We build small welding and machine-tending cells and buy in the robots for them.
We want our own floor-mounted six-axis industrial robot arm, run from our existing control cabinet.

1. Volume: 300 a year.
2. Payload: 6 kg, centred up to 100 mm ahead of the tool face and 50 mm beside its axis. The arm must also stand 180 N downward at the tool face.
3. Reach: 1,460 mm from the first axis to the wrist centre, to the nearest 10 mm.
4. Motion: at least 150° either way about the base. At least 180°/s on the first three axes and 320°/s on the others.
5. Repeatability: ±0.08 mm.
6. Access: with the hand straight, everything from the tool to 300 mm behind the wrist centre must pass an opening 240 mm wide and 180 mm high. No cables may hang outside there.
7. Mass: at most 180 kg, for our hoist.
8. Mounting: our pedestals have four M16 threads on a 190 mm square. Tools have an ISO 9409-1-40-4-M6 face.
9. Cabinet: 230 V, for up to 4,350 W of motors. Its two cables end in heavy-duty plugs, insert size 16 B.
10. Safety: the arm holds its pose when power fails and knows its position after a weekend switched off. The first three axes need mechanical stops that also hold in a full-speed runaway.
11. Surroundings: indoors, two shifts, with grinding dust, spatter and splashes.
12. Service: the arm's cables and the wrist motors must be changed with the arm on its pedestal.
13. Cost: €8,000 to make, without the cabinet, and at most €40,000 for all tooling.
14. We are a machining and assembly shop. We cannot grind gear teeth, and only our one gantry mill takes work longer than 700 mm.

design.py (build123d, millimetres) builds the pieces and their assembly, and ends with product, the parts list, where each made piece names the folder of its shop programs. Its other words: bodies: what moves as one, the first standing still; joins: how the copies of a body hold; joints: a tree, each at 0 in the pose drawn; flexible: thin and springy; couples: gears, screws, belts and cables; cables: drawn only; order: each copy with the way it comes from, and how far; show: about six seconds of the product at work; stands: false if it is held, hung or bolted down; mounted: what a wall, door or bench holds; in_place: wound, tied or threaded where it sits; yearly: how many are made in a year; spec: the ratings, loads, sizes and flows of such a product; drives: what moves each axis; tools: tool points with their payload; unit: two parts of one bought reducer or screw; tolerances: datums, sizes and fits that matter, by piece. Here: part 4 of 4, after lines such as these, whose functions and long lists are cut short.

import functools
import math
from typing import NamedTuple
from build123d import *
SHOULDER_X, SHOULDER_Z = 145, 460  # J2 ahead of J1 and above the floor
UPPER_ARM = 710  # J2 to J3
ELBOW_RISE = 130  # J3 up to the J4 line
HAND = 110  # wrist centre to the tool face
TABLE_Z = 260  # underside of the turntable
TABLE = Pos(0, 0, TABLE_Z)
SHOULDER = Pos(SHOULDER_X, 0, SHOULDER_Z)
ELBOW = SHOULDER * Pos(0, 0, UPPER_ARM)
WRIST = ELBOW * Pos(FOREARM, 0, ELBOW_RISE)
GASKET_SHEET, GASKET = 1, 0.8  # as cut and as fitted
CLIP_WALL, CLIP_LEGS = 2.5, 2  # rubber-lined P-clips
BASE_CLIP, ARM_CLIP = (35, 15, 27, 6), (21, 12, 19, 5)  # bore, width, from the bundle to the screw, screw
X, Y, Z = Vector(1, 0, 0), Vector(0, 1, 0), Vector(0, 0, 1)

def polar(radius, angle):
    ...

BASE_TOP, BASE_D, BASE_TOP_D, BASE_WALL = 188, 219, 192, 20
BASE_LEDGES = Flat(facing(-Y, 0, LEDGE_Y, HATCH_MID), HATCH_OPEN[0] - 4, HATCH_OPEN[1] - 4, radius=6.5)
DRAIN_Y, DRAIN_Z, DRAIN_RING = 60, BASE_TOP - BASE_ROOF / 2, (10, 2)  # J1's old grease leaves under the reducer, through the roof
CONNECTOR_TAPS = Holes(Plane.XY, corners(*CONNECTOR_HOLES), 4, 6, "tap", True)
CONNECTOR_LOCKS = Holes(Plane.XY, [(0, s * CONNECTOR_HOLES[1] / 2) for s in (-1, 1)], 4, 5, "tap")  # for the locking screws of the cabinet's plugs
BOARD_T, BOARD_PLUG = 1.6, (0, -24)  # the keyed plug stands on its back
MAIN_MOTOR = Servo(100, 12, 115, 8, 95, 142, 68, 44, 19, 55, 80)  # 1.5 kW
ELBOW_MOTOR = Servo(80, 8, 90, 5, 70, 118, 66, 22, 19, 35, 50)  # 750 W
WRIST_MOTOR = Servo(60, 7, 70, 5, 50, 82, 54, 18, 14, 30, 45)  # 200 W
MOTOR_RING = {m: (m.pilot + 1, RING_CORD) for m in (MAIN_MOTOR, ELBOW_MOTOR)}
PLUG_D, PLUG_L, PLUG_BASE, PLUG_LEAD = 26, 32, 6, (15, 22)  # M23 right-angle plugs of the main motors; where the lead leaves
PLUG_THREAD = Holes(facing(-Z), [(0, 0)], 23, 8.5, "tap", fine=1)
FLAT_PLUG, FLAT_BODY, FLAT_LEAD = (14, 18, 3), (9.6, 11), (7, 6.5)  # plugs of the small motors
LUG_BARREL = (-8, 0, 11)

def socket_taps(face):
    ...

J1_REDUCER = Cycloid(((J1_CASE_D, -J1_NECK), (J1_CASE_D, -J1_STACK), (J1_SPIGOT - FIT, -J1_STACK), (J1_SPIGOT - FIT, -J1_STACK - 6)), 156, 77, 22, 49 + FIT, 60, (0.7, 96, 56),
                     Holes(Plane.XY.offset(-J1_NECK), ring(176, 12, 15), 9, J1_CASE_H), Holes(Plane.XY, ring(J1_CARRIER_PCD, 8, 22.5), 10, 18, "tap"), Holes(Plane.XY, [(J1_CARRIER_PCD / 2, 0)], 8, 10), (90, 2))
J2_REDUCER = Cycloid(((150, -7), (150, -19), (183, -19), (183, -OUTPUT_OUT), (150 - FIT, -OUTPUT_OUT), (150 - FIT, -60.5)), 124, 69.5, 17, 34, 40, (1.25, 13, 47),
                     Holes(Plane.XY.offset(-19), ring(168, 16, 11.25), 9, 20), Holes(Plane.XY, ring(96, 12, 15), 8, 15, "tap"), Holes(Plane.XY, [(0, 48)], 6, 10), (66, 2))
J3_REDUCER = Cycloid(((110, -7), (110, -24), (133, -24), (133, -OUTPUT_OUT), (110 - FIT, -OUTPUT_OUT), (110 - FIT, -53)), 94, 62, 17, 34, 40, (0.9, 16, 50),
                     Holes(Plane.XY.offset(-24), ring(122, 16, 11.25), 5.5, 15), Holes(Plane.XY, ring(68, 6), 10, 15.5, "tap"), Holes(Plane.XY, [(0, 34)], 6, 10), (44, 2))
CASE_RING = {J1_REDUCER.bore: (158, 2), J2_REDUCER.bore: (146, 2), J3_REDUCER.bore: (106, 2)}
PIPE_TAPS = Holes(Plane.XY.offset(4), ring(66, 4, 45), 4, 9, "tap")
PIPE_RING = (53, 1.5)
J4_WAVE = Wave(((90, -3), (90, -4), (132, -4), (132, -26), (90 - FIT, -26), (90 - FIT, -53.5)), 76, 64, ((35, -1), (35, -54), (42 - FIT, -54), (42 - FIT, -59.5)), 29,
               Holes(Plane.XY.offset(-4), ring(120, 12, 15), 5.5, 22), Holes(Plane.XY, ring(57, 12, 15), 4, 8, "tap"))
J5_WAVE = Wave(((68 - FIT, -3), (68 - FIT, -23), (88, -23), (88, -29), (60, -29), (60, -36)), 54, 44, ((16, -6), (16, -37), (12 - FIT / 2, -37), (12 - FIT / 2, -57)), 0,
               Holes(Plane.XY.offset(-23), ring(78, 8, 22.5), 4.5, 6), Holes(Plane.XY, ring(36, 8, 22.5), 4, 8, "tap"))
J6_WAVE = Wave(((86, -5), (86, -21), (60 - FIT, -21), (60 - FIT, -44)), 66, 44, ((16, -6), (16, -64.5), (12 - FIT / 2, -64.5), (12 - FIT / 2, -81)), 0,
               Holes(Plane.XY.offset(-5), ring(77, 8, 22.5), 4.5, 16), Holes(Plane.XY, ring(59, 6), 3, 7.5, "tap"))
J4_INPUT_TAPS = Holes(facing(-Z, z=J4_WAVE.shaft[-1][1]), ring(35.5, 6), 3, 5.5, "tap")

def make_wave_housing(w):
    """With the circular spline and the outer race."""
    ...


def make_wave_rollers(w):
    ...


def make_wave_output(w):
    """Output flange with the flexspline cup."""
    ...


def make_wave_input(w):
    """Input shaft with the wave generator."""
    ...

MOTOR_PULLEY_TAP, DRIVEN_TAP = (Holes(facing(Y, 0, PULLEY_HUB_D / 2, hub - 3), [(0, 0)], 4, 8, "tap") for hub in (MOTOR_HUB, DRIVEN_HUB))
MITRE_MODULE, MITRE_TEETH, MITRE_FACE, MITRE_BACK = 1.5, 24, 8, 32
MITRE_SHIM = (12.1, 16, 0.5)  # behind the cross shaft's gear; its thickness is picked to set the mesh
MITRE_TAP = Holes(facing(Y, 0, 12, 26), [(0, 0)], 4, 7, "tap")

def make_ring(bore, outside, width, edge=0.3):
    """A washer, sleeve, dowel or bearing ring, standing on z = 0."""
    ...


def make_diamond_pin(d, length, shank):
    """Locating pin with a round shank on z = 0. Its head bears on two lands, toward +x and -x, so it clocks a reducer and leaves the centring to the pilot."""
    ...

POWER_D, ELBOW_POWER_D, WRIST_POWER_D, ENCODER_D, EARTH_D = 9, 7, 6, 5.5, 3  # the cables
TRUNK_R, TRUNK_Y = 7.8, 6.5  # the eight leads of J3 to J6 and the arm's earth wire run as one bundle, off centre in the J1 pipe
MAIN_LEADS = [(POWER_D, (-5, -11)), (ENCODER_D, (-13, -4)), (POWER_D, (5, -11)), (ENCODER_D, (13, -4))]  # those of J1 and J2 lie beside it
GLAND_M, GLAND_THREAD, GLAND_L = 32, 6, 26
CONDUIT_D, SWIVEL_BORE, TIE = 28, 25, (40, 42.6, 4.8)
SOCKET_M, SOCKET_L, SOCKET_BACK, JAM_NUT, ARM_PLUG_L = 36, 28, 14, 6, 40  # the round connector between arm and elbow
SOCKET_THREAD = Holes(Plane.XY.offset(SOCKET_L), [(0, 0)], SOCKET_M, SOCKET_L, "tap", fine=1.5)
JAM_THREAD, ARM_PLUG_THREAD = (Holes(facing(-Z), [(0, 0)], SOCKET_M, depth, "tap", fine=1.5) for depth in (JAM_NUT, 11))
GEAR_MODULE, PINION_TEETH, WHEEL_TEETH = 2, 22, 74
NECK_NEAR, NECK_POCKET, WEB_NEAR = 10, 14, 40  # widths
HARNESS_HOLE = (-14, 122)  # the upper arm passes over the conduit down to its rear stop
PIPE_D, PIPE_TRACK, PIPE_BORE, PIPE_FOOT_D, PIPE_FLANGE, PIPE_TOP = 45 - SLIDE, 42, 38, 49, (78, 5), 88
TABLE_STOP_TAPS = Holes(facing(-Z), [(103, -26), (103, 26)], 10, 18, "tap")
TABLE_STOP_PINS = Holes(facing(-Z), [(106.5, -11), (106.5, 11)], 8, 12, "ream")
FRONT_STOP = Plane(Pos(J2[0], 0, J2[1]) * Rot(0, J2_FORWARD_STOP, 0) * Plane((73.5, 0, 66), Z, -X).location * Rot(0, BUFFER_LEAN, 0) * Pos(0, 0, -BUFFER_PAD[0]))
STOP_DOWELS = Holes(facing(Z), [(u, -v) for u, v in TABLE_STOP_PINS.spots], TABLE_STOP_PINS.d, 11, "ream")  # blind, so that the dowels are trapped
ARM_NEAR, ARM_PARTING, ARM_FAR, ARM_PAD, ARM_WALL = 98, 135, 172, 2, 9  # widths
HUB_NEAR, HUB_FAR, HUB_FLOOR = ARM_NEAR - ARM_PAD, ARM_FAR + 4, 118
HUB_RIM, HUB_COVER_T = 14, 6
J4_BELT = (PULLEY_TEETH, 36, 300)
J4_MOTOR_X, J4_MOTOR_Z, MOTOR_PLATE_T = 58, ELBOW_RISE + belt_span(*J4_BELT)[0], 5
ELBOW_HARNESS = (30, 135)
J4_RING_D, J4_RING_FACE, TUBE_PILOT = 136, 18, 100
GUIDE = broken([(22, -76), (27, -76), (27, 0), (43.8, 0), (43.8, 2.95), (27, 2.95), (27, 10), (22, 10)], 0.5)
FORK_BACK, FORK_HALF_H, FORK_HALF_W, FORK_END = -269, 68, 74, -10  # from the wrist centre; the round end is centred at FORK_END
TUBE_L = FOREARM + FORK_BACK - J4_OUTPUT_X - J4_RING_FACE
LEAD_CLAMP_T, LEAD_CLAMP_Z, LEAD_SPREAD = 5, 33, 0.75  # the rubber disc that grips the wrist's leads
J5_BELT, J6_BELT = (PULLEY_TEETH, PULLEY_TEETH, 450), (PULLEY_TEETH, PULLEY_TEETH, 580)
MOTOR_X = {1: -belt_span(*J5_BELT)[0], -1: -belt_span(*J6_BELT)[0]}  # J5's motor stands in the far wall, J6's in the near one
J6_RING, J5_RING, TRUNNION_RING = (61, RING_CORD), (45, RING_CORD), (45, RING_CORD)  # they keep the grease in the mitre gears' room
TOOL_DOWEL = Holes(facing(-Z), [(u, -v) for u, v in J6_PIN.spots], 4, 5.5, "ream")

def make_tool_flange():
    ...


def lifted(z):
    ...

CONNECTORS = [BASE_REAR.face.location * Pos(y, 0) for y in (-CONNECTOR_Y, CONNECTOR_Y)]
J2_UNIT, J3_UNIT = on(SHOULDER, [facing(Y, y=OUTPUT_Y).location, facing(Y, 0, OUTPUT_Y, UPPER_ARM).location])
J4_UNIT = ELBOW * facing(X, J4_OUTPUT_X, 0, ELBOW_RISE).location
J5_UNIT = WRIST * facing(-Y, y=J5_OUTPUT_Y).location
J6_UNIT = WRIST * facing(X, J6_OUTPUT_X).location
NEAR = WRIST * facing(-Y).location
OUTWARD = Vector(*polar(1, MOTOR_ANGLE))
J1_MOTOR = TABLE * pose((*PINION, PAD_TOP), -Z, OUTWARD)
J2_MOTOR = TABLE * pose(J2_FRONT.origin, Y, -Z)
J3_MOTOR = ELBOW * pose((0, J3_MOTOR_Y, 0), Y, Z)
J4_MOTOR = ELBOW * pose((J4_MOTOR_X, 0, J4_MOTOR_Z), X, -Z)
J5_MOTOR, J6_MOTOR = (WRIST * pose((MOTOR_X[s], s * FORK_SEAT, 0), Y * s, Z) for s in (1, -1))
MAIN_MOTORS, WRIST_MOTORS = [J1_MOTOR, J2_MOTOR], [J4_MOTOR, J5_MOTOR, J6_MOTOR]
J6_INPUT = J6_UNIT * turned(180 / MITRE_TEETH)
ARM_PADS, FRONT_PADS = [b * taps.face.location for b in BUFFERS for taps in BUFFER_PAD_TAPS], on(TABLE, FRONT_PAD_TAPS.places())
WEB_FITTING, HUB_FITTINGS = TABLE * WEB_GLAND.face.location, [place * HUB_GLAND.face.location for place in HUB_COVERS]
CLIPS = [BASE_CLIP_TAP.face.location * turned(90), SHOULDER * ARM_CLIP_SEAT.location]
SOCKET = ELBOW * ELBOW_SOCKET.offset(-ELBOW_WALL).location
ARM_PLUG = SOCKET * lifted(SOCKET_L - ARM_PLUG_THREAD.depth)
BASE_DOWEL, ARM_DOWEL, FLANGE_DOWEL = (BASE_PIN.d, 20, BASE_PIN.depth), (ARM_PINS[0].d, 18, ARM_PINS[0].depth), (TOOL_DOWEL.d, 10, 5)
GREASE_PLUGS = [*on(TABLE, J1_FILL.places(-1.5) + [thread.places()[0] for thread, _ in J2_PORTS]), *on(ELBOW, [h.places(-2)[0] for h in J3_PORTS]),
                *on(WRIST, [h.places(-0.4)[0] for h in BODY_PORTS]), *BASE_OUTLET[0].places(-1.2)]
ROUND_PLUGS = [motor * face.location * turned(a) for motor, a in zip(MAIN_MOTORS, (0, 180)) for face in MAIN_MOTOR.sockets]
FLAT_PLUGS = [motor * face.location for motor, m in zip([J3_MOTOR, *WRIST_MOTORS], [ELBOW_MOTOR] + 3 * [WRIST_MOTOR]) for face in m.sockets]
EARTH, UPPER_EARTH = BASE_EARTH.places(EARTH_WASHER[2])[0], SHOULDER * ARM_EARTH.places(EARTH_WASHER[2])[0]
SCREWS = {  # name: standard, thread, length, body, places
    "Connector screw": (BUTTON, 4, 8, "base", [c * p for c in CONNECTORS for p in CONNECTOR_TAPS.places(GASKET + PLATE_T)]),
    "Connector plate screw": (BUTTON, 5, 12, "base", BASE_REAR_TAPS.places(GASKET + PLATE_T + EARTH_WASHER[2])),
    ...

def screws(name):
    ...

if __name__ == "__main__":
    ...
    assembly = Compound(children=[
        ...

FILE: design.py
        NEAR * lifted(MITRE_BACK - MITRE_SHIM[2]) * make_ring(*MITRE_SHIM, 0.05),  # Mitre shim-1
        J6_UNIT * make_wave_housing(J6_WAVE),  # J6 reducer housing-1
        J6_UNIT * make_wave_rollers(J6_WAVE),  # J6 crossed rollers-1
        J6_UNIT * make_wave_output(J6_WAVE),  # J6 flexspline-1
        J6_INPUT * make_wave_input(J6_WAVE),  # J6 wave generator-1
        J6_UNIT * TOOL_DOWEL.places(-FLANGE_DOWEL[2])[0] * make_diamond_pin(*FLANGE_DOWEL),  # Flange dowel-1
        J6_UNIT * make_tool_flange(),  # Tool flange-1
        *screws("Connector screw"),  # Connector screw
        *screws("Connector plate screw"),  # Connector plate screw
        *screws("Hatch screw"),  # Hatch screw
        *screws("Board screw"),  # Board screw
        *screws("Base pointer screw"),  # Base pointer screw
        *screws("Earth screw"),  # Earth screw
        *screws("Floor plate screw"),  # Floor plate screw
        *screws("Base clip screw"),  # Base clip screw
        *screws("Pipe screw"),  # Pipe screw
        *screws("J1 carrier screw"),  # J1 carrier screw
        *screws("J1 case screw"),  # J1 case screw
        *screws("J1 motor screw"),  # J1 motor screw
        *screws("Pinion screw"),  # Pinion screw
        *screws("J1 stop screw"),  # J1 stop screw
        *screws("Sleeve screw"),  # Sleeve screw
        *screws("Front pad screw"),  # Front pad screw
        *screws("Table pointer screw"),  # Table pointer screw
        *screws("Boot screw"),  # Boot screw
        *screws("J2 case screw"),  # J2 case screw
        *screws("J2 motor screw"),  # J2 motor screw
        *screws("J2 gear screw"),  # J2 gear screw
        *screws("J2 output screw"),  # J2 output screw
        *screws("J3 output screw"),  # J3 output screw
        *screws("Arm earth screw"),  # Arm earth screw
        *screws("Hub cover screw"),  # Hub cover screw
        *screws("Arm lid screw"),  # Arm lid screw
        *screws("Buffer screw"),  # Buffer screw
        *screws("Pad screw"),  # Pad screw
        *screws("Arm clip screw"),  # Arm clip screw
        *screws("J3 case screw"),  # J3 case screw
        *screws("J3 motor screw"),  # J3 motor screw
        *screws("J3 gear screw"),  # J3 gear screw
        *screws("J3 plug screw"),  # J3 plug screw
        *screws("J4 plug screw"),  # J4 plug screw
        *screws("J5 plug screw"),  # J5 plug screw
        *screws("J6 plug screw"),  # J6 plug screw
        *screws("Cap screw"),  # Cap screw
        *screws("Hood screw"),  # Hood screw
        *screws("J4 case screw"),  # J4 case screw
        *screws("J4 motor screw"),  # J4 motor screw
        *screws("J4 plate screw"),  # J4 plate screw
        *screws("J4 mark screw"),  # J4 mark screw
        *screws("J4 pulley screw"),  # J4 pulley screw
        *screws("J4 set screw"),  # J4 set screw
        *screws("J4 output screw"),  # J4 output screw
        *screws("J4 vane screw"),  # J4 vane screw
        *screws("Tube screw"),  # Tube screw
        *screws("Fork screw"),  # Fork screw
        *screws("Fork lid screw"),  # Fork lid screw
        *screws("J5 mark screw"),  # J5 mark screw
        *screws("Far cover screw"),  # Far cover screw
        *screws("Near cover screw"),  # Near cover screw
        *screws("J5 motor screw"),  # J5 motor screw
        *screws("J6 motor screw"),  # J6 motor screw
        *screws("J5 plate screw"),  # J5 plate screw
        *screws("J6 plate screw"),  # J6 plate screw
        *screws("J5 case screw"),  # J5 case screw
        *screws("Bearing cap screw"),  # Bearing cap screw
        *screws("J5 set screw"),  # J5 set screw
        *screws("J6 set screw"),  # J6 set screw
        *screws("J5 input set screw"),  # J5 input set screw
        *screws("J5 output screw"),  # J5 output screw
        *screws("Trunnion screw"),  # Trunnion screw
        *screws("J6 case screw"),  # J6 case screw
        *screws("J6 vane screw"),  # J6 vane screw
        *screws("Shaft end screw"),  # Shaft end screw
        *screws("Shaft set screw"),  # Shaft set screw
        *screws("J6 input set screw"),  # J6 input set screw
        *screws("Tool flange screw"),  # Tool flange screw
    ])


# ================================================================ the product
def each(name, count=None):
    return [f"{name}-{k + 1}" for k in range(count or len(SCREWS[name][4]))]


def one(*names):
    return [name if name[-2] == "-" and name[-1].isdigit() else f"{name}-1" for name in names]


def made(folder, material, finish):
    return {"folder": folder, "material": material, "finish": finish}


def bought(name, material, finish, grams, *holes):
    """holes: its threads; one with a negative depth stands out of the face."""
    entry = {"bought": name, "material": material, "finish": finish, "grams": grams}
    threads = [{"male": h.depth < 0, "d": h.d, "pitch": h.pitch, "from": h.face.from_local_coords((u, v, 0)), "to": h.face.from_local_coords((u, v, -h.depth))} for h in holes for u, v in h.spots]
    return {**entry, "threads": threads} if threads else entry


def screwed_in(name, material, finish, grams, d, pitch, length):
    return {**bought(name, material, finish, grams), "threads": [{"male": True, "d": d, "pitch": pitch, "from": [0, 0, 0], "to": [0, 0, -length]}]}


def motor_pieces(name, title, m, frame, stator, brake, encoder, rotor):
    power, signal = (PLUG_THREAD._replace(face=face, depth=-8) if m is MAIN_MOTOR else socket_taps(face) for face in m.sockets)
    return {f"{name} motor frame": bought(title, "aluminium", GREY, frame, power), f"{name} motor stator": bought(title, "electrical steel", "copper", stator),
            f"{name} motor brake": bought(title, "steel", "zinc steel", brake), f"{name} motor encoder": bought(title, "aluminium", GREY, encoder, signal),
            f"{name} motor rotor": bought(title, "steel", STEEL, rotor, *[m.end_tap] * (m is not WRIST_MOTOR))}


def cycloid_pieces(joint, title, r, case, carrier, bearing, wheel, crank):
    return {f"{joint} reducer case": bought(title, "alloy steel", STEEL, case), f"{joint} reducer carrier": bought(title, "alloy steel", STEEL, carrier, r.taps, *[PIPE_TAPS] * (r is J1_REDUCER)),
            f"{joint} main bearing": bought(title, "bearing steel", "grey steel", bearing), f"{joint} cycloid disc": bought(title, "bearing steel", "blackened steel", wheel),
            f"{joint} crankshaft": bought(title, "alloy steel", "grey steel", crank)}


def wave_pieces(joint, title, w, housing, rollers, output, shaft):
    return {f"{joint} reducer housing": bought(title, "alloy steel", STEEL, housing), f"{joint} crossed rollers": bought(title, "bearing steel", "grey steel", rollers),
            f"{joint} flexspline": bought(title, "alloy steel", "grey steel", output, w.taps), f"{joint} wave generator": bought(title, "alloy steel", "blackened steel", shaft, *[J4_INPUT_TAPS] * (w is J4_WAVE))}


def motor_fixed(name, k):
    return [f"{name} motor {part}-{k}" for part in ("frame", "stator", "brake", "encoder")]


def cycloid_case(joint):
    return [f"{joint} reducer case-1", *each(f"{joint} main bearing", 2)]


def cycloid_carrier(joint):
    return [f"{joint} reducer carrier-1", *each(f"{joint} cycloid disc", 2), *each(f"{joint} crankshaft", 3)]


def wave_unit(joint):
    return one(*(f"{joint} {part}" for part in ("reducer housing", "crossed rollers", "flexspline", "wave generator")))


def put(names, way=None, travel=60):
    step = {"put": one(names) if isinstance(names, str) and names[0] != "@" else [names] if isinstance(names, str) else names}
    return step if way is None else {**step, "from": way, "travel": travel}


def axis_of(place):
    return Plane(place).z_dir


def drive_in(*names):
    return [put(each(name), axis_of(SCREWS[name][4][0]), SCREWS[name][2] + 4) for name in names]


def plugged(joint, k):
    return [put(each("Flat plug", 2 * k + 2)[-2:], axis_of(FLAT_PLUGS[2 * k]), 15), *drive_in(f"{joint} plug screw")]


def stretched(name):
    return {"put": one(name), "in_place": "opened"}


def group(name, *steps):
    return {"group": name, "steps": list(steps)}


def hinge(name, on, moves, place, axis, span=None):
    joint = {"name": name, "type": "hinge", "on": on, "moves": moves, "at": place.position, "axis": axis}
    return {**joint, "range": span} if span else joint


def belt_motor(joint, k, plate, *more):
    """Motor, plate and pulley are built on the bench, and the slack belt is laid round the pulley.
    As the motor goes in, the belt slides onto the open end of the driven pulley; the motor is then drawn back in its slots."""
    way = axis_of(WRIST_MOTORS[k - 1])
    return group(f"{joint} motor", put([*motor_fixed("Wrist", k), f"Wrist motor rotor-{k}"]), put(plate, way, 40), *drive_in(f"{joint} motor screw"), put(f"Motor pulley-{k}", way, 40), *drive_in(f"{joint} set screw"), *more, stretched(f"{joint} belt"))


ORANGE, GREY, DARK, STEEL, RUBBER, AMBER = "#ffa50f paint", "#56585a paint", "blackened steel", "bright steel", "black rubber", "#fbfbb8 rubber"
DUCTILE, A356, C45, S235, NBR = "ductile iron", "aluminium A356", "steel C45", "mild steel S235", "rubber NBR"
SHEET_ALLOY, BAR_ALLOY, GEAR_STEEL, STOP_STEEL, POM, TPU = "aluminium 5052-H32", "aluminium 6061-T6", "case-hardening steel 16MnCr5", "alloy steel 42CrMo4", "acetal (POM)", "TPU"
J1_TITLE = "hollow cycloidal reducer with centre gear, 36 to 1, 490 N m, bore 49"
J2_TITLE = "cycloidal reducer 60N with input gear, 145.61 to 1, 600 N m"
J3_TITLE = "cycloidal reducer 25N with input gear, 126 to 1, 245 N m"
BODIES = {
    "base": [],
    "turntable": [*one("Turntable", "J1 case O-ring", "Pipe seal", "J1 stop", "J1 stop sleeve", "Sleeve washer", "Buffer pad-5", "Buffer pad-6", "Table pointer", "Breather plug", "J2 case O-ring", "Harness gland", "Pipe boot", "Cable tie"), *each("Grease plug", 3), *each("Stop dowel", 2),
                  *cycloid_case("J1"), *cycloid_case("J2"), *motor_fixed("Main", 1), *motor_fixed("Main", 2), *each("Main motor O-ring", 2), *each("Round plug", 4)],
    "J1 gear": ["J1 centre gear-1", *each("Gear bearing outer ring", 2)],
    "J1 rotor": one("Main motor rotor-1", "J1 pinion", "Pinion washer"),
    "J2 rotor": one("Main motor rotor-2", "J2 input gear"),
    "upper arm": [*one("Upper arm", "J2 face O-ring", "J3 face O-ring", "Shoulder hub cover", "Elbow hub cover", "Arm lid", "Shoulder hub gasket", "Elbow hub gasket", "Arm lid gasket", "Arm clip", "Earth washer-8", "Earth lug-2"), *each("Arm dowel", 2), *each("Hub swivel", 2),
                  *each("Buffer block", 2), *each("Buffer pad", 4), *cycloid_carrier("J2"), *cycloid_carrier("J3")],
    "elbow": [*one("Elbow housing", "Elbow cap", "Cap gasket", "Elbow hood", "Hood gasket", "J3 case O-ring", "Elbow motor O-ring", "J4 motor plate", "J4 belt", "J4 reducer housing", "J4 crossed rollers", "Zero plate-1", "Elbow socket", "Jam nut", "Arm plug", "Grease plug-4", "Grease plug-5"),
              *cycloid_case("J3"), *motor_fixed("Elbow", 1), *motor_fixed("Wrist", 1), *each("Flat plug", 4), *each("Inspection plug", 2), *each("J4 plate washer", 4)],
    "J3 rotor": one("Elbow motor rotor", "J3 input gear"),
    "J4 rotor": one("Wrist motor rotor-1", "Motor pulley-1"),
    "J4 input": one("J4 wave generator", "J4 pulley"),
    "forearm": [*one("J4 flexspline", "Cable guide", "J4 ring", "Ring dowel", "Zero vane-1", "Forearm tube", "Lead clamp", "Fork dowel", "Wrist fork", "Fork lid", "Fork lid gasket", "Zero plate-2", "J5 belt", "J6 belt", "J5 reducer housing", "J5 crossed rollers", "Bearing cap", "Wrist bearing outer ring"),
                *each("Side cover", 2), *each("Side gasket", 2), *each("Wrist motor plate", 2), *each("Wrist plate washer", 8), *motor_fixed("Wrist", 2), *motor_fixed("Wrist", 3), *each("Flat plug", 8)[4:]],
    "J5 rotor": one("Wrist motor rotor-2", "Motor pulley-2"),
    "J5 input": one("J5 wave generator", "Driven pulley-1"),
    "J6 rotor": one("Wrist motor rotor-3", "Motor pulley-3"),
    "wrist": [*one("Wrist body", "J5 O-ring", "J6 O-ring", "Trunnion O-ring", "J5 flexspline", "Trunnion", "Wrist bearing inner ring", "Shaft seal", "J6 reducer housing", "J6 crossed rollers", "Zero vane-2", "Grease plug-6", "Grease plug-7"), *each("Shaft bearing outer ring", 2)],
    "cross shaft": [*one("Cross shaft", "Shaft sleeve", "Mitre gear-1", "Mitre shim", "Driven pulley-2", "Shaft washer"), *each("Shaft key", 2), *each("Shaft bearing inner ring", 2)],
    "J6 input": one("J6 wave generator", "Mitre gear-2"),
    "hand": one("J6 flexspline", "Tool flange", "Flange dowel"),
}


# ---------------------------------------------------------------- harness
LOOP_Y = 286  # the bundle's loops at J2 and J3 stand out so far
PIPE_FOOT_Z, PIPE_TOP_Z, GLAND_Y = BASE_TOP - 12, TABLE_Z + PIPE_TOP + 10, HUB_FAR + GASKET + HUB_COVER_T + GLAND_L
COIL_R, COIL_PITCH, COIL_X = 28, 52, 44  # the wrist's leads in the forearm tube


def at(body, frame, point, way):
    """A point on a cable's way and its heading, both given in frame."""
    plane = Plane(frame)
    return [body, plane.from_local_coords(point), (plane.from_local_coords(way) - plane.origin).normalized()]


def bundled(stations, across, offset):
    """One lead of a bundle: it keeps its offset from the bundle's middle, without twist."""
    points, last = [], stations[0][2]
    for body, point, way in stations:
        if (axis := last.cross(way)).length > 1e-6:
            across = across.rotate(Axis((0, 0, 0), axis), last.get_angle(way))
        points.append([body, point + across * offset[0] + way.cross(across) * offset[1], way])
        last = way
    return points


def from_connector(k, row, column=0):
    return at("base", CONNECTORS[k], (column, row, -24), (0, 0, -1))


def from_socket(angle, radius=10):
    """Inside the elbow; the angle counts from ahead toward up."""
    x, z = polar(radius, angle)
    return at("elbow", SOCKET, (x, -z, -SOCKET_BACK), -Z)


def into(body, plug, lead, side=1):
    return at(body, plug, (side * lead[0], 0, lead[1]), (-side, 0, 0))


def cable(d, *through, finish=RUBBER):
    return {"d": d, "finish": finish, "through": list(through)}


WORLD, GREEN_YELLOW = Location(), "#9acd32 plastic"
WEB_X, WEB_Z = HARNESS_HOLE[0], TABLE_Z + HARNESS_HOLE[1]
IN_BASE_CLIP, IN_ARM_CLIP = ((-reach, 0, bore / 2 + CLIP_WALL) for bore, _, reach, _ in (BASE_CLIP, ARM_CLIP))
# The leads are torsion cable, rated 360 degrees a metre. They are gripped only in the base's clip, at the tie and gland on the turntable, in the arm's clip,
# at the elbow's connector and in the lead clamp; J1 twists them over 570 mm, J2 over 700, J3 over 780, and J4 over 540.
SLACK = [
    at("base", WORLD, (-55, 34, 48), (3, 2, -1)), at("base", CLIPS[0], IN_BASE_CLIP, -Y),
    *[at("base", WORLD, point, way) for point, way in (((60, 0, 41), -Y), ((0, -62, 41), (-10, 0, 1)), ((-50, -12, 90), (3, 6, 7)), ((-19, 5, 130), (7, -1, 7)), ((0, 0, PIPE_FOOT_Z), Z))],
]
SHOULDER_LOOP = [
    at("turntable", WEB_FITTING, (0, 0, GLAND_L), Z), at("turntable", WORLD, (WEB_X, GLAND_Y - 12, WEB_Z), Y),
    at("turntable", WORLD, ((WEB_X + SHOULDER_X) / 2, LOOP_Y, (WEB_Z + SHOULDER_Z) / 2), (SHOULDER_X - WEB_X, 0, SHOULDER_Z - WEB_Z)),
    at("upper arm", SHOULDER, (0, GLAND_Y, 0), -Y),
]
ELBOW_LOOP = [
    at("upper arm", SHOULDER, (0, GLAND_Y, UPPER_ARM), Y), at("elbow", ELBOW, (ELBOW_HARNESS[0] / 2, LOOP_Y - 12, ELBOW_HARNESS[1] / 2), (ELBOW_HARNESS[0], 0, ELBOW_HARNESS[1])),
    at("elbow", ELBOW, (ELBOW_HARNESS[0], GLAND_Y - 8, ELBOW_HARNESS[1]), -Y), at("elbow", ARM_PLUG, (0, 0, ARM_PLUG_L), -Z),
]
TO_SHOULDER = [
    at("turntable", WORLD, (0, TRUNK_Y, PIPE_TOP_Z), Z), at("turntable", WORLD, (WEB_X + 5, WEB_NEAR - 10, WEB_Z + 3), (-5, 15, 1)), at("turntable", WEB_FITTING, (0, 0, -GLAND_THREAD), Z),
    *SHOULDER_LOOP, at("upper arm", SHOULDER, (0, HUB_FAR, 0), -Y),
]
TRUNK = [
    *TO_SHOULDER, at("upper arm", SHOULDER, (0, ARM_PARTING + 5, 40), Z), at("upper arm", CLIPS[1], IN_ARM_CLIP, -Y),
    at("upper arm", SHOULDER, (0, ARM_PARTING + 5, UPPER_ARM - 40), Z), at("upper arm", SHOULDER, (0, HUB_FAR, UPPER_ARM), Y), *ELBOW_LOOP,
]
TUBE_AXIS = WRIST * Pos(FORK_BACK - TUBE_L, 0, 0)
COIL = [
    at("elbow", ELBOW, (J4_MOTOR_X + 8, 0, ELBOW_RISE), X), at("forearm", TUBE_AXIS, (GUIDE[-1][1] - J4_RING_FACE, 0, 0), X), at("forearm", TUBE_AXIS, (18, -14, -4), (4, -4, -3)),
    *[at("forearm", TUBE_AXIS, (COIL_X + COIL_PITCH * k / 4, *polar(COIL_R, 90 * k - 90)), (COIL_PITCH / 2 / math.pi, *polar(COIL_R, 90 * k))) for k in range(6)],
]


def through_base(spot):
    """One lead of the slack turn in the base, which ends at spot in the pipe's foot."""
    return bundled(SLACK[::-1], X, spot)[::-1]


def in_bundle(stations, k):
    """Seat 8 is the bundle's middle."""
    x, y = polar(TRUNK_R * (k < 8), 45 * k)
    return through_base((x, TRUNK_Y + y)) + bundled(stations, X, (x, y))


def main_lead(k, start, *end):
    d, spot = MAIN_LEADS[k]
    return cable(d, start, *through_base(spot), at("turntable", WORLD, (*spot, PIPE_TOP_Z), Z), *end)


def wrist_lead(d, start, y, z, plug, side):
    """Through the J4 bore and round the coil in the tube; then through the lead clamp and over the motors."""
    lane, height = plug.position.Y, WRIST_MOTOR.frame / 2 + FLAT_LEAD[1]
    way = [at("forearm", WRIST, (FORK_BACK, LEAD_SPREAD * lane, LEAD_CLAMP_Z), X), at("forearm", WRIST, (MOTOR_X[-1] - FLAT_LEAD[0], lane, height), X)]
    return cable(d, start, *bundled(COIL, Y, (y, z)), *way, *[into("forearm", plug, FLAT_LEAD)] * (side > 0))


# Supply, from the cabinet through the two base connectors:
#   motor power: six servo drives on 230 V AC behind a 25 A breaker, 325 V DC link; rated and peak (3 s) 9 and 27 A for J1 and J2, 4.8 and 15 A for J3, 1.6 and 5 A for J4 to J6
#   overload: each drive limits its motor's current and trips on its heating
#   brakes: 24 V DC, fused at 4 A, one output a drive; 0.9 A for J1 and J2, 0.45 A for J3, 0.3 A for J4 to J6
#   encoders: 5 V DC, 0.15 A each, from their drives; 3.6 V from the battery board, through diodes and a 100 mA fuse, while the cabinet is off
#   stop: the cabinet's two-channel stop button takes the drives' torque away and drops the 24 V, so that all brakes close
#   earth: the base and the upper arm have their own wire and screw; turntable, elbow and fork have that of the motors on their bare seats
# Each motor has a power cable from the power connector (U, V, W, earth and the brake's pair: 1.5 mm2 for J1 and J2, 0.75 for J3, 0.5 for J4 to J6)
# and a screened encoder cable from the signal connector (5 V, data and battery pairs). Those of J3 to J6 part at the elbow's round connector,
# so that the arm's harness or the J4 belt is changed alone.
#   power connector: the phases of J1 and J2 on six 40 A poles; the other twelve phases, six brakes and their two returns on twenty 16 A poles; earths on its frame
#   elbow connector: J3's phases and earth on four 23 A poles; on 7.5 A poles the wrist's nine phases and three earths, and four brake pairs,
#   then the four screens, which fence off the encoders' sixteen cores and the battery pair
# Inside the castings the bundle runs in an abrasion sleeve and is drawn as its single leads
CABLES = [
    # J1 power and encoder: drive 1;  J2: drive 2
    main_lead(0, from_connector(1, -30, -6), at("turntable", J1_MOTOR, (52, -62, -46), (0.55, 0.75, -0.35)), at("turntable", J1_MOTOR, (60, 38, -76), (0, 1, -0.15)), into("turntable", ROUND_PLUGS[0], PLUG_LEAD)),
    main_lead(1, from_connector(0, -30, -6), at("turntable", J1_MOTOR, (6, -64, -90), (0, 0, -1)), at("turntable", J1_MOTOR, (40, -25, -164), (0.35, 1, -0.1)), at("turntable", J1_MOTOR, (44, 30, -164), (0, 1, 0)), into("turntable", ROUND_PLUGS[1], PLUG_LEAD)),
    main_lead(2, from_connector(1, -18, -6), at("turntable", TABLE, (42, -38, 138), (1, -0.8, 0)), into("turntable", ROUND_PLUGS[2], PLUG_LEAD)),
    main_lead(3, from_connector(0, -18, -6), at("turntable", TABLE, (44, -26, 124), (1, -1, 0)), at("turntable", TABLE, (84, -140, 126), (0.3, -1, 0.2)), into("turntable", ROUND_PLUGS[3], PLUG_LEAD)),
    # power and encoder of J3, J4, J5 and J6, from the base to the arm plug: drives 3 to 6
    *[cable(d, from_connector(connector, 12 * joint - 6, 6), *in_bundle(TRUNK, k)) for joint, power in enumerate([(ELBOW_POWER_D, 8), (WRIST_POWER_D, 1), (WRIST_POWER_D, 3), (WRIST_POWER_D, 5)])
      for connector, (d, k) in ((1, power), (0, (ENCODER_D, 2 * joint)))],
    # the same, from the elbow socket to the motors
    cable(ELBOW_POWER_D, from_socket(270), at("elbow", ELBOW, (44, -16, 96), (0.1, -0.6, -1)), into("elbow", FLAT_PLUGS[0], FLAT_LEAD, -1)),
    cable(ENCODER_D, from_socket(225), at("elbow", ELBOW, (32, -28, 84), (0, -0.7, -1)), at("elbow", ELBOW, (30, -76, 45), -Y), into("elbow", FLAT_PLUGS[1], FLAT_LEAD, -1)),
    cable(WRIST_POWER_D, from_socket(135), into("elbow", FLAT_PLUGS[2], FLAT_LEAD, -1)),
    cable(ENCODER_D, from_socket(180), at("elbow", ELBOW, (-8, 30, 149), (-1, 0.3, 0.6)), into("elbow", FLAT_PLUGS[3], FLAT_LEAD, -1)),
    wrist_lead(WRIST_POWER_D, from_socket(45), 3.5, 3.5, FLAT_PLUGS[4], 1),
    wrist_lead(ENCODER_D, from_socket(0, 0), -3.5, -3.5, FLAT_PLUGS[5], 1),
    wrist_lead(WRIST_POWER_D, from_socket(90), -3.5, 3.5, FLAT_PLUGS[6], -1),
    wrist_lead(ENCODER_D, from_socket(-20), 3.5, -3.5, FLAT_PLUGS[7], -1),
    # battery lead; earth wires of the base and of the upper arm
    cable(3, from_connector(0, 30, -8), at("base", WORLD, (-48, -46, 112), (5, -4, -2)), at("base", WORLD, (-11, -68, 79), (5, 1, -12)), at("base", BASE_LEDGES.face.location, (*BOARD_PLUG, -9), Z), finish="red plastic"),
    cable(4, from_connector(1, -36, 8), at("base", EARTH, LUG_BARREL, -Z), finish=GREEN_YELLOW),
    cable(EARTH_D, from_connector(1, -26, 8), *in_bundle(TO_SHOULDER, 7), at("upper arm", UPPER_EARTH, LUG_BARREL, -Z), finish=GREEN_YELLOW),
    # corrugated conduit guards the two loops; it swivels in the hubs' fittings, and its ribs are left undrawn
    *[cable(CONDUIT_D, *loop, finish="black plastic") for loop in (SHOULDER_LOOP, ELBOW_LOOP)],
]

product = {
    "name": "Six-axis industrial robot arm, 6 kg, 1460 mm",
    "yearly": 300,
    "pieces": {
        "Base": made("base", DUCTILE, ORANGE), "Turntable": made("turntable", DUCTILE, ORANGE), "Upper arm": made("upper_arm", DUCTILE, ORANGE),
        "Elbow housing": made("elbow_housing", A356, ORANGE), "Elbow cap": made("elbow_cap", A356, ORANGE), "Elbow hood": made("elbow_hood", A356, ORANGE),
        "Forearm tube": made("forearm_tube", A356, ORANGE), "Wrist fork": made("wrist_fork", A356, ORANGE), "Side cover": made("side_cover", A356, ORANGE), "Wrist body": made("wrist_body", A356, ORANGE),
        "Connector plate": made("connector_plate", S235, GREY), "Hatch": made("hatch", S235, GREY), "Base pointer": made("base_pointer", S235, GREY), "Table pointer": made("table_pointer", S235, DARK),
        "Floor plate": made("floor_plate", S235, GREY), "Floor gasket": made("floor_gasket", NBR, RUBBER), "Arm lid": made("arm_lid", S235, ORANGE), "Fork lid": made("fork_lid", SHEET_ALLOY, ORANGE),
        "Shoulder hub cover": made("shoulder_cover", S235, ORANGE), "Elbow hub cover": made("elbow_hub_cover", S235, ORANGE),
        "J4 motor plate": made("j4_motor_plate", S235, "zinc steel"), "Wrist motor plate": made("wrist_motor_plate", S235, "zinc steel"),
        "Zero vane": made("zero_vane", S235, DARK), "Zero plate": made("zero_plate", S235, DARK),
        "Connector gasket": made("connector_gasket", NBR, RUBBER), "Hatch gasket": made("hatch_gasket", NBR, RUBBER), "Hood gasket": made("hood_gasket", NBR, RUBBER), "Side gasket": made("side_gasket", NBR, RUBBER),
        "Shoulder hub gasket": made("shoulder_gasket", NBR, RUBBER), "Elbow hub gasket": made("elbow_hub_gasket", NBR, RUBBER), "Arm lid gasket": made("arm_lid_gasket", NBR, RUBBER),
        "Cap gasket": made("cap_gasket", NBR, RUBBER), "Fork lid gasket": made("fork_lid_gasket", NBR, RUBBER), "Buffer pad": made("buffer_pad", TPU, AMBER),
        "Buffer block": made("buffer_block", S235, "zinc steel"), "J1 stop": made("j1_stop", STOP_STEEL, DARK), "Lead clamp": made("lead_clamp", NBR, RUBBER), "Pipe boot": made("pipe_boot", TPU, RUBBER),
        "Cable pipe": made("cable_pipe", C45, DARK), "Bearing sleeve": made("bearing_sleeve", S235, STEEL), "J1 pinion": made("pinion", GEAR_STEEL, STEEL),
        "J4 pulley": made("j4_pulley", BAR_ALLOY, "aluminium"), "J4 ring": made("j4_ring", C45, DARK), "Cable guide": made("cable_guide", POM, "white plastic"),
        "Trunnion": made("trunnion", C45, DARK), "Bearing cap": made("bearing_cap", C45, DARK), "Cross shaft": made("cross_shaft", C45, STEEL), "Shaft sleeve": made("shaft_sleeve", S235, STEEL), "Tool flange": made("tool_flange", C45, "nickel"),
        "Battery board": made("battery_board", "FR4", "green"),
        **motor_pieces("Main", "AC servo motor 230 V 1500 W, 4.77 N m, 3000 rpm, 5000 for short runs, 100 mm frame, with shaft seal, 24 V brake and 23-bit multi-turn encoder", MAIN_MOTOR, 1700, 1800, 1000, 150, 1350),
        **motor_pieces("Elbow", "AC servo motor 230 V 750 W, 2.39 N m, 3000 rpm, 5000 for short runs, 80 mm frame, with shaft seal, 24 V brake and 23-bit multi-turn encoder", ELBOW_MOTOR, 850, 900, 470, 80, 800),
        **motor_pieces("Wrist", "AC servo motor 230 V 200 W, 0.64 N m, 3000 rpm, 5000 for short runs, 60 mm frame, with 24 V brake and 23-bit multi-turn encoder", WRIST_MOTOR, 380, 340, 170, 50, 340),
        **cycloid_pieces("J1", J1_TITLE, J1_REDUCER, 4600, 5000, 190, 1250, 85), "J1 centre gear": bought(J1_TITLE, "alloy steel", "grey steel", 2170),
        **cycloid_pieces("J2", J2_TITLE, J2_REDUCER, 3650, 3000, 160, 700, 110), "J2 input gear": bought(J2_TITLE, "alloy steel", "grey steel", 200),
        **cycloid_pieces("J3", J3_TITLE, J3_REDUCER, 1450, 1220, 110, 320, 50), "J3 input gear": bought(J3_TITLE, "alloy steel", "grey steel", 120),

        **wave_pieces("J4", "strain wave reducer, hollow unit 25 with wide flange, 50 to 1, 39 N m, bore 29", J4_WAVE, 2100, 25, 460, 240),
        **wave_pieces("J5", "strain wave reducer, input shaft unit 17, 80 to 1, 22 N m", J5_WAVE, 520, 15, 260, 120),
        **wave_pieces("J6", "strain wave reducer, input shaft unit 17, 50 to 1, 16 N m", J6_WAVE, 560, 18, 390, 160),
        "Motor pulley": bought("timing pulley HTD 5M, 24 teeth, 9 mm belt, two flanges, bore 14, keyway", "aluminium 6061", "aluminium", 48, MOTOR_PULLEY_TAP),
        "Driven pulley": bought("timing pulley HTD 5M, 24 teeth, 9 mm belt, no flanges, bore 12, keyway", "aluminium 6061", "aluminium", 37, DRIVEN_TAP),
        **{f"{joint} belt": {**bought(f"timing belt HTD 5M, 9 wide, endless, {belt[2]} long", "rubber", RUBBER, round(belt[2] * 0.031)), "flexible": True} for joint, belt in (("J4", J4_BELT), ("J5", J5_BELT), ("J6", J6_BELT))},
        "Mitre gear": bought("zerol mitre gear, module 1.5, 24 teeth, hardened and ground, bore 12, keyway", "alloy steel", DARK, 62, MITRE_TAP), "Mitre shim": bought("shim ring 12x16x0.5", "steel", STEEL, 0.3),
        **{f"{name} bearing {part} ring": bought(f"ball bearing {size}-2RS", "bearing steel", STEEL, grams) for name, size, rings in (("Gear", "61809 45x58x7", (15, 25)), ("Wrist", "61807 35x47x7", (11, 18)), ("Shaft", "61901 12x24x6", (4, 7))) for part, grams in zip(("inner", "outer"), rings)},
        "Pipe seal": bought("shaft seal DIN 3760 A 42x62x8", NBR, RUBBER, 19), "Shaft seal": bought("shaft seal DIN 3760 A 15x24x7", NBR, RUBBER, 4),
        **{f"{name} O-ring": bought(f"O-ring {bore}x{cord} NBR 70", NBR, RUBBER, 1) for name, (bore, cord) in (
            ("J1 case", CASE_RING[J1_REDUCER.bore]), ("J2 case", CASE_RING[J2_REDUCER.bore]), ("J3 case", CASE_RING[J3_REDUCER.bore]), ("J1 face", J1_REDUCER.seal), ("J2 face", J2_REDUCER.seal), ("J3 face", J3_REDUCER.seal),
            ("Pipe", PIPE_RING), ("Drain", DRAIN_RING), ("Main motor", MOTOR_RING[MAIN_MOTOR]), ("Elbow motor", MOTOR_RING[ELBOW_MOTOR]), ("J5", J5_RING), ("J6", J6_RING), ("Trunnion", TRUNNION_RING))},
        "Pipe circlip": {**bought("external circlip DIN 471 45x1.75", "spring steel", DARK, 7), "flexible": True}, "Pipe spacer": bought("bearing spacer ring 45x49x1", "steel", STEEL, 2.2),
        "Stop dowel": bought("hardened dowel pin ISO 8734 8x22", "alloy steel", STEEL, 8.6),
        **{f"{name} dowel": bought(f"hardened and ground diamond locating pin {d}x{length}, p6 shank {shank} long", "alloy steel", STEEL, grams) for name, (d, length, shank), grams in (("Base", BASE_DOWEL, 6.1), ("Arm", ARM_DOWEL, 3.1), ("Flange", FLANGE_DOWEL, 0.8))},
        "Ring dowel": {"bought": "ISO2338 5x12"}, "Fork dowel": {"bought": "ISO2338 6x16"},
        "Shaft key": bought("parallel key DIN 6885 A 4x4x12", "steel", STEEL, 1.4),
        "Pinion washer": bought("shaft end washer 6.6x26x3", "steel", DARK, 12), "Shaft washer": bought("shaft end washer 4.3x18x1.5", "steel", "zinc steel", 3),
        "J4 plate washer": {"bought": "ISO7089 M5"}, "Wrist plate washer": {"bought": "ISO7089 M4"}, "Sleeve washer": bought("large washer 6.4x20x1.5", "steel", "zinc steel", 3),
        "J1 stop sleeve": bought("polyurethane tube 18x24, 90 Shore A, 50 long", "rubber", AMBER, 12),
        "Grease plug": screwed_in("screw plug DIN 906 M10x1", "steel", "grey steel", 4, 10, 1, 7), "Breather plug": screwed_in("grease relief plug M10x1", "steel", STEEL, 15, 10, 1, 8),
        "Inspection plug": screwed_in("screw plug DIN 908 M12x1.5", "steel", STEEL, 11, 12, 1.5, 8),
        "Harness gland": screwed_in("conduit fitting M32x1.5 with split strain relief, for 28 mm conduit", "PA6", "black plastic", 22, GLAND_M, 1.5, GLAND_THREAD),
        "Hub swivel": screwed_in("swivel conduit fitting M32x1.5, IP66, for 28 mm conduit", "PA6", "black plastic", 18, GLAND_M, 1.5, GLAND_THREAD),
        "Base clip": bought("rubber-lined P-clip DIN 3016, 35 mm, band 15 wide, M6", "steel", "zinc steel", 23), "Arm clip": bought("rubber-lined P-clip DIN 3016, 21 mm, band 12 wide, M5", "steel", "zinc steel", 10),
        "Cable tie": {**bought("cable tie 4.8 x 200, nylon, 220 N", "PA6", "black plastic", 1), "flexible": True},
        "Power connector": bought("flush heavy-duty connector with screw locks, modular insert 16 B, 6 poles of 40 A, 20 poles of 16 A and earth, 500 V", "aluminium", "dark grey paint", 230, CONNECTOR_TAPS, CONNECTOR_LOCKS),
        "Signal connector": bought("flush heavy-duty connector with screw locks, insert 16 B, 40 poles, 10 A 250 V", "aluminium", "dark grey paint", 210, CONNECTOR_TAPS, CONNECTOR_LOCKS),
        "Elbow socket": bought("keyed circular jam-nut receptacle M36x1.5 with flat and cable clamp, 4 poles of 23 A and 44 of 7.5 A, 500 V", "zinc", "nickel", 70, SOCKET_THREAD._replace(face=Plane.XY, depth=-SOCKET_L)),
        "Jam nut": bought("connector jam nut M36x1.5", "brass", "nickel", 24, JAM_THREAD),
        "Arm plug": bought("keyed circular plug with M36x1.5 coupling nut, cable clamp and conduit adapter, 4 poles of 23 A and 44 of 7.5 A, 500 V", "zinc", GREY, 95, ARM_PLUG_THREAD),
        "Pipe bushing": bought("push-on conduit end bushing for 42 mm pipe", "TPE", "white plastic", 5),
        "Earth washer": bought("serrated lock washer DIN 6798 A 5.3", "spring steel", "zinc steel", 0.3),
        "Earth lug": bought("right-angle ring terminal M5, 1.5 to 4 mm2", "copper", "tin", 2),
        "Round plug": bought("keyed right-angle servo plug with M23x1 coupling nut, 30 A", "zinc", GREY, 70, PLUG_THREAD), "Flat plug": bought("keyed servo motor plug, IP67", "PA6", "black plastic", 5),
        **{name: {"bought": f"{standard} M{d}x{length}", "finish": STEEL} for name, (standard, d, length, _, _) in SCREWS.items()},
    },
    "bodies": {body: listed + [copy for name, screw in SCREWS.items() if screw[3] == body for copy in each(name)] for body, listed in BODIES.items()},
    "joins": [
        *[[f"Gear bearing outer ring-{k}", "J1 centre gear-1", "press"] for k in (1, 2)], *[[f"Shaft bearing inner ring-{k}", "Cross shaft-1", "press"] for k in (1, 2)], ["Wrist bearing inner ring-1", "Trunnion-1", "press"],
        ["J1 stop sleeve-1", "J1 stop-1", "press"], ["Pipe bushing-1", "Cable pipe-1", "press"], ["Lead clamp-1", "Forearm tube-1", "press"], ["Pipe seal-1", "Turntable-1", "press"], ["Shaft seal-1", "Trunnion-1", "press"],
        # m6 dowels are tapped into H7 holes and trapped by the next piece; they are drawn at their nominal size
        ["Base dowel-1", "Base-1", "press"], ["Arm dowel-1", "Upper arm-1", "press"], ["Arm dowel-2", "Upper arm-1", "press"], ["Ring dowel-1", "J4 ring-1", "press"], ["Fork dowel-1", "Forearm tube-1", "press"], ["Flange dowel-1", "Tool flange-1", "press"],
        *[[dowel, "Turntable-1", "press"] for dowel in each("Stop dowel", 2)],
    ],
    # The ranges are the controller's. Hard stops lie past them: J1 at 170.9 either way, J2 at -87 and 122.5, J3 at -155 and 86.
    "joints": [
        hinge("J1", "base", "turntable", TABLE, Z, [-170, 170]),
        hinge("J2", "turntable", "upper arm", J2_UNIT, Y, [-85, 120]),
        hinge("J3", "upper arm", "elbow", J3_UNIT, Y, [-150, 83]),
        hinge("J4", "elbow", "forearm", J4_UNIT, X, [-180, 180]),
        hinge("J5", "forearm", "wrist", WRIST, Y, [-135, 135]),
        hinge("J6", "wrist", "hand", J6_UNIT, X, [-360, 360]),
        hinge("J1 gear", "turntable", "J1 gear", TABLE, Z), hinge("J1 rotor", "turntable", "J1 rotor", J1_MOTOR, Z),
        hinge("J2 rotor", "turntable", "J2 rotor", J2_MOTOR, Y), hinge("J3 rotor", "elbow", "J3 rotor", J3_MOTOR, Y),
        hinge("J4 input", "elbow", "J4 input", J4_UNIT, X), hinge("J4 rotor", "elbow", "J4 rotor", J4_MOTOR, X),
        hinge("J5 input", "forearm", "J5 input", J5_UNIT, Y), hinge("J5 rotor", "forearm", "J5 rotor", J5_MOTOR, Y),
        hinge("J6 input", "wrist", "J6 input", J6_UNIT, X), hinge("cross shaft", "wrist", "cross shaft", NEAR, Y), hinge("J6 rotor", "forearm", "J6 rotor", J6_MOTOR, Y),
    ],
    "couples": [
        {"follows": "J1 gear", "drive": "J1", "ratio": -J1_REDUCER.ratio, "between": ["J1 centre gear-1", "J1 crankshaft-1"], "unit": True},
        {"follows": "J1 rotor", "drive": "J1 gear", "ratio": -WHEEL_TEETH / PINION_TEETH, "between": ["J1 pinion-1", "J1 centre gear-1"]},
        {"follows": "J2 rotor", "drive": "J2", "ratio": J2_REDUCER.ratio, "between": ["J2 input gear-1", "J2 crankshaft-1"], "unit": True},
        {"follows": "J3 rotor", "drive": "J3", "ratio": -J3_REDUCER.ratio, "between": ["J3 input gear-1", "J3 crankshaft-1"], "unit": True},
        {"follows": "J4 input", "drive": "J4", "ratio": -50, "between": ["J4 wave generator-1", "J4 flexspline-1"], "unit": True},
        {"follows": "J4 rotor", "drive": "J4 input", "between": ["Motor pulley-1", "J4 pulley-1"], "belt": "J4 belt-1"},
        {"follows": "J5 input", "drive": "J5", "ratio": -80, "between": ["J5 wave generator-1", "J5 flexspline-1"], "unit": True},
        {"follows": "J5 rotor", "drive": "J5 input", "between": ["Motor pulley-2", "Driven pulley-1"], "belt": "J5 belt-1"},
        {"follows": "J6 input", "drive": "J6", "ratio": -50, "between": ["J6 wave generator-1", "J6 flexspline-1"], "unit": True},
        {"follows": "cross shaft", "drive": "J6 input", "ratio": 1, "between": ["Mitre gear-1", "Mitre gear-2"]},
        {"follows": "J6 rotor", "drive": "cross shaft", "between": ["Motor pulley-3", "Driven pulley-2"], "belt": "J6 belt-1"},
    ],
    # Each rating is the lower of the reducer's own and of motor torque x ratio x efficiency (0.75 for J1, 0.8 for J2 and J3, 0.7 in the wrist).
    "drives": [
        {"joint": "J1", "by": ["Main motor stator-1", "Main motor rotor-1"], "rated": 430, "peak": 1200, "speed": 200, "brake": True},
        {"joint": "J2", "by": ["Main motor stator-2", "Main motor rotor-2"], "rated": 555, "peak": 1500, "speed": 200, "brake": True},
        {"joint": "J3", "by": ["Elbow motor stator-1", "Elbow motor rotor-1"], "rated": 240, "peak": 612, "speed": 200, "brake": True},
        {"joint": "J4", "by": ["Wrist motor stator-1", "Wrist motor rotor-1"], "rated": 33, "peak": 98, "speed": 400, "brake": True},
        {"joint": "J5", "by": ["Wrist motor stator-2", "Wrist motor rotor-2"], "rated": 22, "peak": 43, "speed": 356, "brake": True},
        {"joint": "J6", "by": ["Wrist motor stator-3", "Wrist motor rotor-3"], "rated": 16, "peak": 34, "speed": 600, "brake": True, "with": "J5"},
    ],
    "tools": [{"on": "Tool flange-1", "at": (WRIST * Pos(HAND, 0, 0)).position, "payload_kg": 6}],
    "cables": CABLES,
    "order": [
        put("Base"), put("Base dowel", Z, 20), put("Drain O-ring", Z, 10), put("Earth washer", -Z, 190), put("Earth lug", -Z, 190), put(each("Earth screw"), -Z, 190),
        group("centre gear", put("J1 centre gear"), put(one("Gear bearing inner ring-1", "Gear bearing outer ring-1"), -Z, 40), put("Bearing sleeve", Z, 50), put(one("Gear bearing inner ring-2", "Gear bearing outer ring-2"), Z, 20)),
        group("J1 reducer", put(cycloid_case("J1") + cycloid_carrier("J1")), stretched("J1 case O-ring"), put(one("J1 face O-ring", "Pipe O-ring"), -Z, 15), put("Cable pipe", -Z, 180), *drive_in("Pipe screw"),
              put("@centre gear", Z, 110), put("Pipe spacer", Z, 30), stretched("Pipe circlip")),
        group("turntable", put("Turntable"), put("Pipe seal", -Z, 90), put(each("Stop dowel", 2), -Z, 15), put("J1 stop", -Z, 20), *drive_in("J1 stop screw"), put("@J1 reducer", -Z, 110), *drive_in("J1 case screw")),
        put("@turntable", Z, 40), *drive_in("J1 carrier screw"), put("Floor gasket", -Z, 20), put("Floor plate", -Z, 20), *drive_in("Floor plate screw"),
        put("J1 stop sleeve", -Z, 55), put("Sleeve washer", -Z, 10), *drive_in("Sleeve screw"), put(each("Buffer pad", 6)[4:], FRONT_STOP.z_dir, 10), *drive_in("Front pad screw"),
        put("Table pointer", -X, 8), *drive_in("Table pointer screw"), put("Base pointer", Z, 10), *drive_in("Base pointer screw"),
        group("J1 motor", put([*motor_fixed("Main", 1), "Main motor rotor-1"]), put("Main motor O-ring-1", -Z), put("J1 pinion", -Z), put("Pinion washer", -Z, 10), *drive_in("Pinion screw")),
        put("@J1 motor", Z, 80), *drive_in("J1 motor screw"),
        group("J2 reducer", put(cycloid_case("J2") + cycloid_carrier("J2")), stretched("J2 case O-ring"), put("J2 face O-ring", Y, 10)),
        put("@J2 reducer", Y, 70), *drive_in("J2 case screw"),
        group("upper arm", put("Upper arm"), put(each("Arm dowel", 2), -Y, 20),
              *[group(f"buffer {k}", put(f"Buffer block-{k}"), *[put(f"{name}-{n}", axis_of(ARM_PADS[n - 1]), 20) for n in (2 * k - 1, 2 * k) for name in ("Buffer pad", "Pad screw")]) for k in (1, 2)],
              put(["@buffer 1"], -Y, 20), put(["@buffer 2"], -Y, 20), *drive_in("Buffer screw")),
        put("@upper arm", Y, 40), *drive_in("J2 output screw"),
        group("J2 motor", put([*motor_fixed("Main", 2), "Main motor rotor-2"]), put("Main motor O-ring-2", Y), put("J2 input gear", Y), *drive_in("J2 gear screw")),
        put("@J2 motor", -Y, 80), *drive_in("J2 motor screw"),
        group("J3 reducer", put(cycloid_case("J3") + cycloid_carrier("J3")), stretched("J3 case O-ring"), put("J3 face O-ring", Y, 10)),
        group("elbow", put("Elbow housing"), put("@J3 reducer", Y, 70), *drive_in("J3 case screw")),
        put("@elbow", -Y, 40), *drive_in("J3 output screw"),
        group("J3 motor", put([*motor_fixed("Elbow", 1), "Elbow motor rotor-1"]), put("Elbow motor O-ring", Y), put("J3 input gear", Y), *drive_in("J3 gear screw"), *plugged("J3", 0)),
        put("@J3 motor", -Y, 160), *drive_in("J3 motor screw"),
        group("J4 reducer", put(wave_unit("J4")), put("J4 pulley", -X, 20), *drive_in("J4 pulley screw")),
        put("@J4 reducer", X, 60), *drive_in("J4 case screw"),
        belt_motor("J4", 1, "J4 motor plate", *plugged("J4", 1)),
        put("@J4 motor", -X, 130), put(each("J4 plate washer", 4), -X, 10), *drive_in("J4 plate screw"),
        put("Cable guide", X, 90), put("J4 ring", X, 20), *drive_in("J4 output screw"), put("Ring dowel", X, 15),
        put("Forearm tube", X, 20), put(each("Tube screw"), X, TUBE_L + 20), put("Fork dowel", X, 20),
        # the wrist's four leads are laid in the clamp's slits and coiled into the tube, and their plugs hang out in front
        put("Lead clamp", X, 15),
        group("J5 reducer", put(wave_unit("J5")), put("Driven pulley-1", Y, 30), *drive_in("J5 input set screw")),
        group("cross shaft", put("Cross shaft"), put(one("Shaft bearing inner ring-2", "Shaft bearing outer ring-2"), Y, 50), put("Shaft sleeve", Y, 45)),
        group("trunnion", put("Trunnion"), stretched("Trunnion O-ring"), put(one("Wrist bearing inner ring", "Wrist bearing outer ring"), -Y, 15), put("@cross shaft", -Y, 60), put(one("Shaft bearing inner ring-1", "Shaft bearing outer ring-1"), Y, 30),
              put("Shaft seal", -Y, 35), put("Mitre shim", Y, 25), put(each("Shaft key", 2), X, 10), put("Mitre gear-1", Y, 25), *drive_in("Shaft set screw")),
        group("J6 reducer", put(wave_unit("J6")), put("J6 O-ring", -X, 70), put("Mitre gear-2", -X, 25), *drive_in("J6 input set screw")),
        group("tool flange", put("Tool flange"), put("Flange dowel", -X, 12)),
        belt_motor("J5", 2, "Wrist motor plate-1"), belt_motor("J6", 3, "Wrist motor plate-2"),
        group("wrist body", put("Wrist body"), put("J5 O-ring", Y, 20)),
        group("wrist", put("Wrist fork"), put("@wrist body", X, 120), put("@J5 reducer", Y, 50), *drive_in("J5 case screw", "J5 output screw"),
              put("@trunnion", -Y, 70), *drive_in("Trunnion screw"), put("Bearing cap", -Y, 40), *drive_in("Bearing cap screw"),
              put("Driven pulley-2", -Y, 30), put("Shaft washer", -Y, 10), *drive_in("Shaft end screw"),
              put("@J6 reducer", X, 70), *drive_in("J6 case screw"), put("@tool flange", X, 15), *drive_in("Tool flange screw"),
              put("@J5 motor", Y, 130), put(each("Wrist plate washer", 4), Y, 10), *drive_in("J5 plate screw"),
              put("@J6 motor", -Y, 130), put(each("Wrist plate washer", 8)[4:], -Y, 10), *drive_in("J6 plate screw"),
              put("Zero vane-2", Z, 10), *drive_in("J6 vane screw"), put("Zero plate-2", Z, 10), *drive_in("J5 mark screw")),
        put("@wrist", X, 20), *drive_in("Fork screw"), *plugged("J5", 2), *plugged("J6", 3),
        put("Zero plate-1", -Y, 10), *drive_in("J4 mark screw"), put("Zero vane-1", -Y, 10), *drive_in("J4 vane screw"),
        # the arm's harness comes with its plug on, and is drawn toward the base through conduits, covers and gaskets; its crimped contacts then snap into the base's inserts
        {"put": ["Elbow socket-1"], "path": [-Y * 40, Vector(-20, 0, 4), -X * 80]}, put("Jam nut", Y, 25), put("Arm plug", Y, 15),
        put("Earth washer-8", Y, 70), put("Earth lug-2", Y, 70), put(each("Arm earth screw"), Y, 70),
        put("Pipe bushing", Z, 10), put("Pipe boot", Z, 20), *drive_in("Boot screw"), {"put": one("Cable tie"), "in_place": "tied"}, {"put": one("Base clip"), "path": [-Y * 10, Z * 28, -Y * 210]}, *drive_in("Base clip screw"),
        {"put": one("Arm clip"), "path": [Y * 4, Vector(7, 0, 20), Y * 70]}, *drive_in("Arm clip screw"), put(each("Round plug", 2), OUTWARD, 20), put(each("Round plug", 4)[2:], -Z, 12),
        put(one("Shoulder hub gasket", "Elbow hub gasket", "Arm lid gasket"), Y, 20), put(one("Shoulder hub cover", "Elbow hub cover", "Arm lid"), Y, 20), *drive_in("Hub cover screw", "Arm lid screw"), put(["Harness gland-1", *each("Hub swivel", 2)], Y, 12),
        group("connectors", put("Connector plate"), put("Connector gasket", X, 10), put(one("Signal connector", "Power connector"), X, 20), *drive_in("Connector screw")),
        put("@connectors", -X, 40), put(each("Earth washer", 7)[1:], -X, 10), *drive_in("Connector plate screw"),
        put("Battery board", -Y, 40), *drive_in("Board screw"), put("Hatch gasket", -Y, 10), put("Hatch", -Y, 10), *drive_in("Hatch screw"),
        # greased, then closed
        *[put(f"Grease plug-{k}", axis_of(place), 10) for k, place in enumerate(GREASE_PLUGS, 1)], put("Breather plug", Z, 12), put(each("Inspection plug", 2), -Y, 12),
        put("Cap gasket", -Y, 70), put("Elbow cap", -Y, 70), *drive_in("Cap screw"), put("Hood gasket", -X, 30), put("Elbow hood", -X, 40), *drive_in("Hood screw"),
        put("Side gasket-1", Y, 30), put("Side cover-1", Y, 30), *drive_in("Far cover screw"), put("Side gasket-2", -Y, 30), put("Side cover-2", -Y, 30), *drive_in("Near cover screw"),
        put("Fork lid gasket", Z, 10), put("Fork lid", Z, 10), *drive_in("Fork lid screw"),
    ],
    "show": [
        {"move": {"J1": -85, "J2": 42, "J3": 8, "J5": 40}, "seconds": 1.3},
        {"move": {"J2": 58, "J3": 2, "J5": 30, "J6": 90}, "seconds": 0.6},
        {"move": {"J1": 0, "J2": 5, "J3": -25, "J4": 90, "J5": 75, "J6": -90}, "seconds": 1.2},
        {"move": {"J1": 90, "J2": 35, "J3": 15, "J4": 180, "J5": -40, "J6": -270}, "seconds": 1.2},
        {"move": {"J2": 52, "J3": 10, "J5": -28}, "seconds": 0.6},
        {"move": {"J1": 0, "J2": 0, "J3": 0, "J4": 0, "J5": 0, "J6": 0}, "seconds": 1.4},
    ],
    # both dowels of the J1 stop are round, to share its blow; each pair of holes is reamed in one set-up
    "tolerances": {name: {"datums": [(TABLE_STOP_TAPS.spots[0][0], 0, 0)], "features": [{"at": place.position, "size": "H7", "position": 0.02} for place in holes.places(-5)]}
                   for name, holes in (("Turntable", TABLE_STOP_PINS), ("J1 stop", STOP_DOWELS))},
    "stands": False,
    "mounted": ["Base-1"],
    "spec": {"grams": 163000, "volts": 230, "watts": 4350, "mates": [["Tool flange-1", "PCD 40"]],
             "loads": [{"on": "Tool flange-1", "newtons": 180, "way": -Z, "at": (WRIST * Pos(HAND, 0, 0)).position}]},  # the payload at 3 g
}
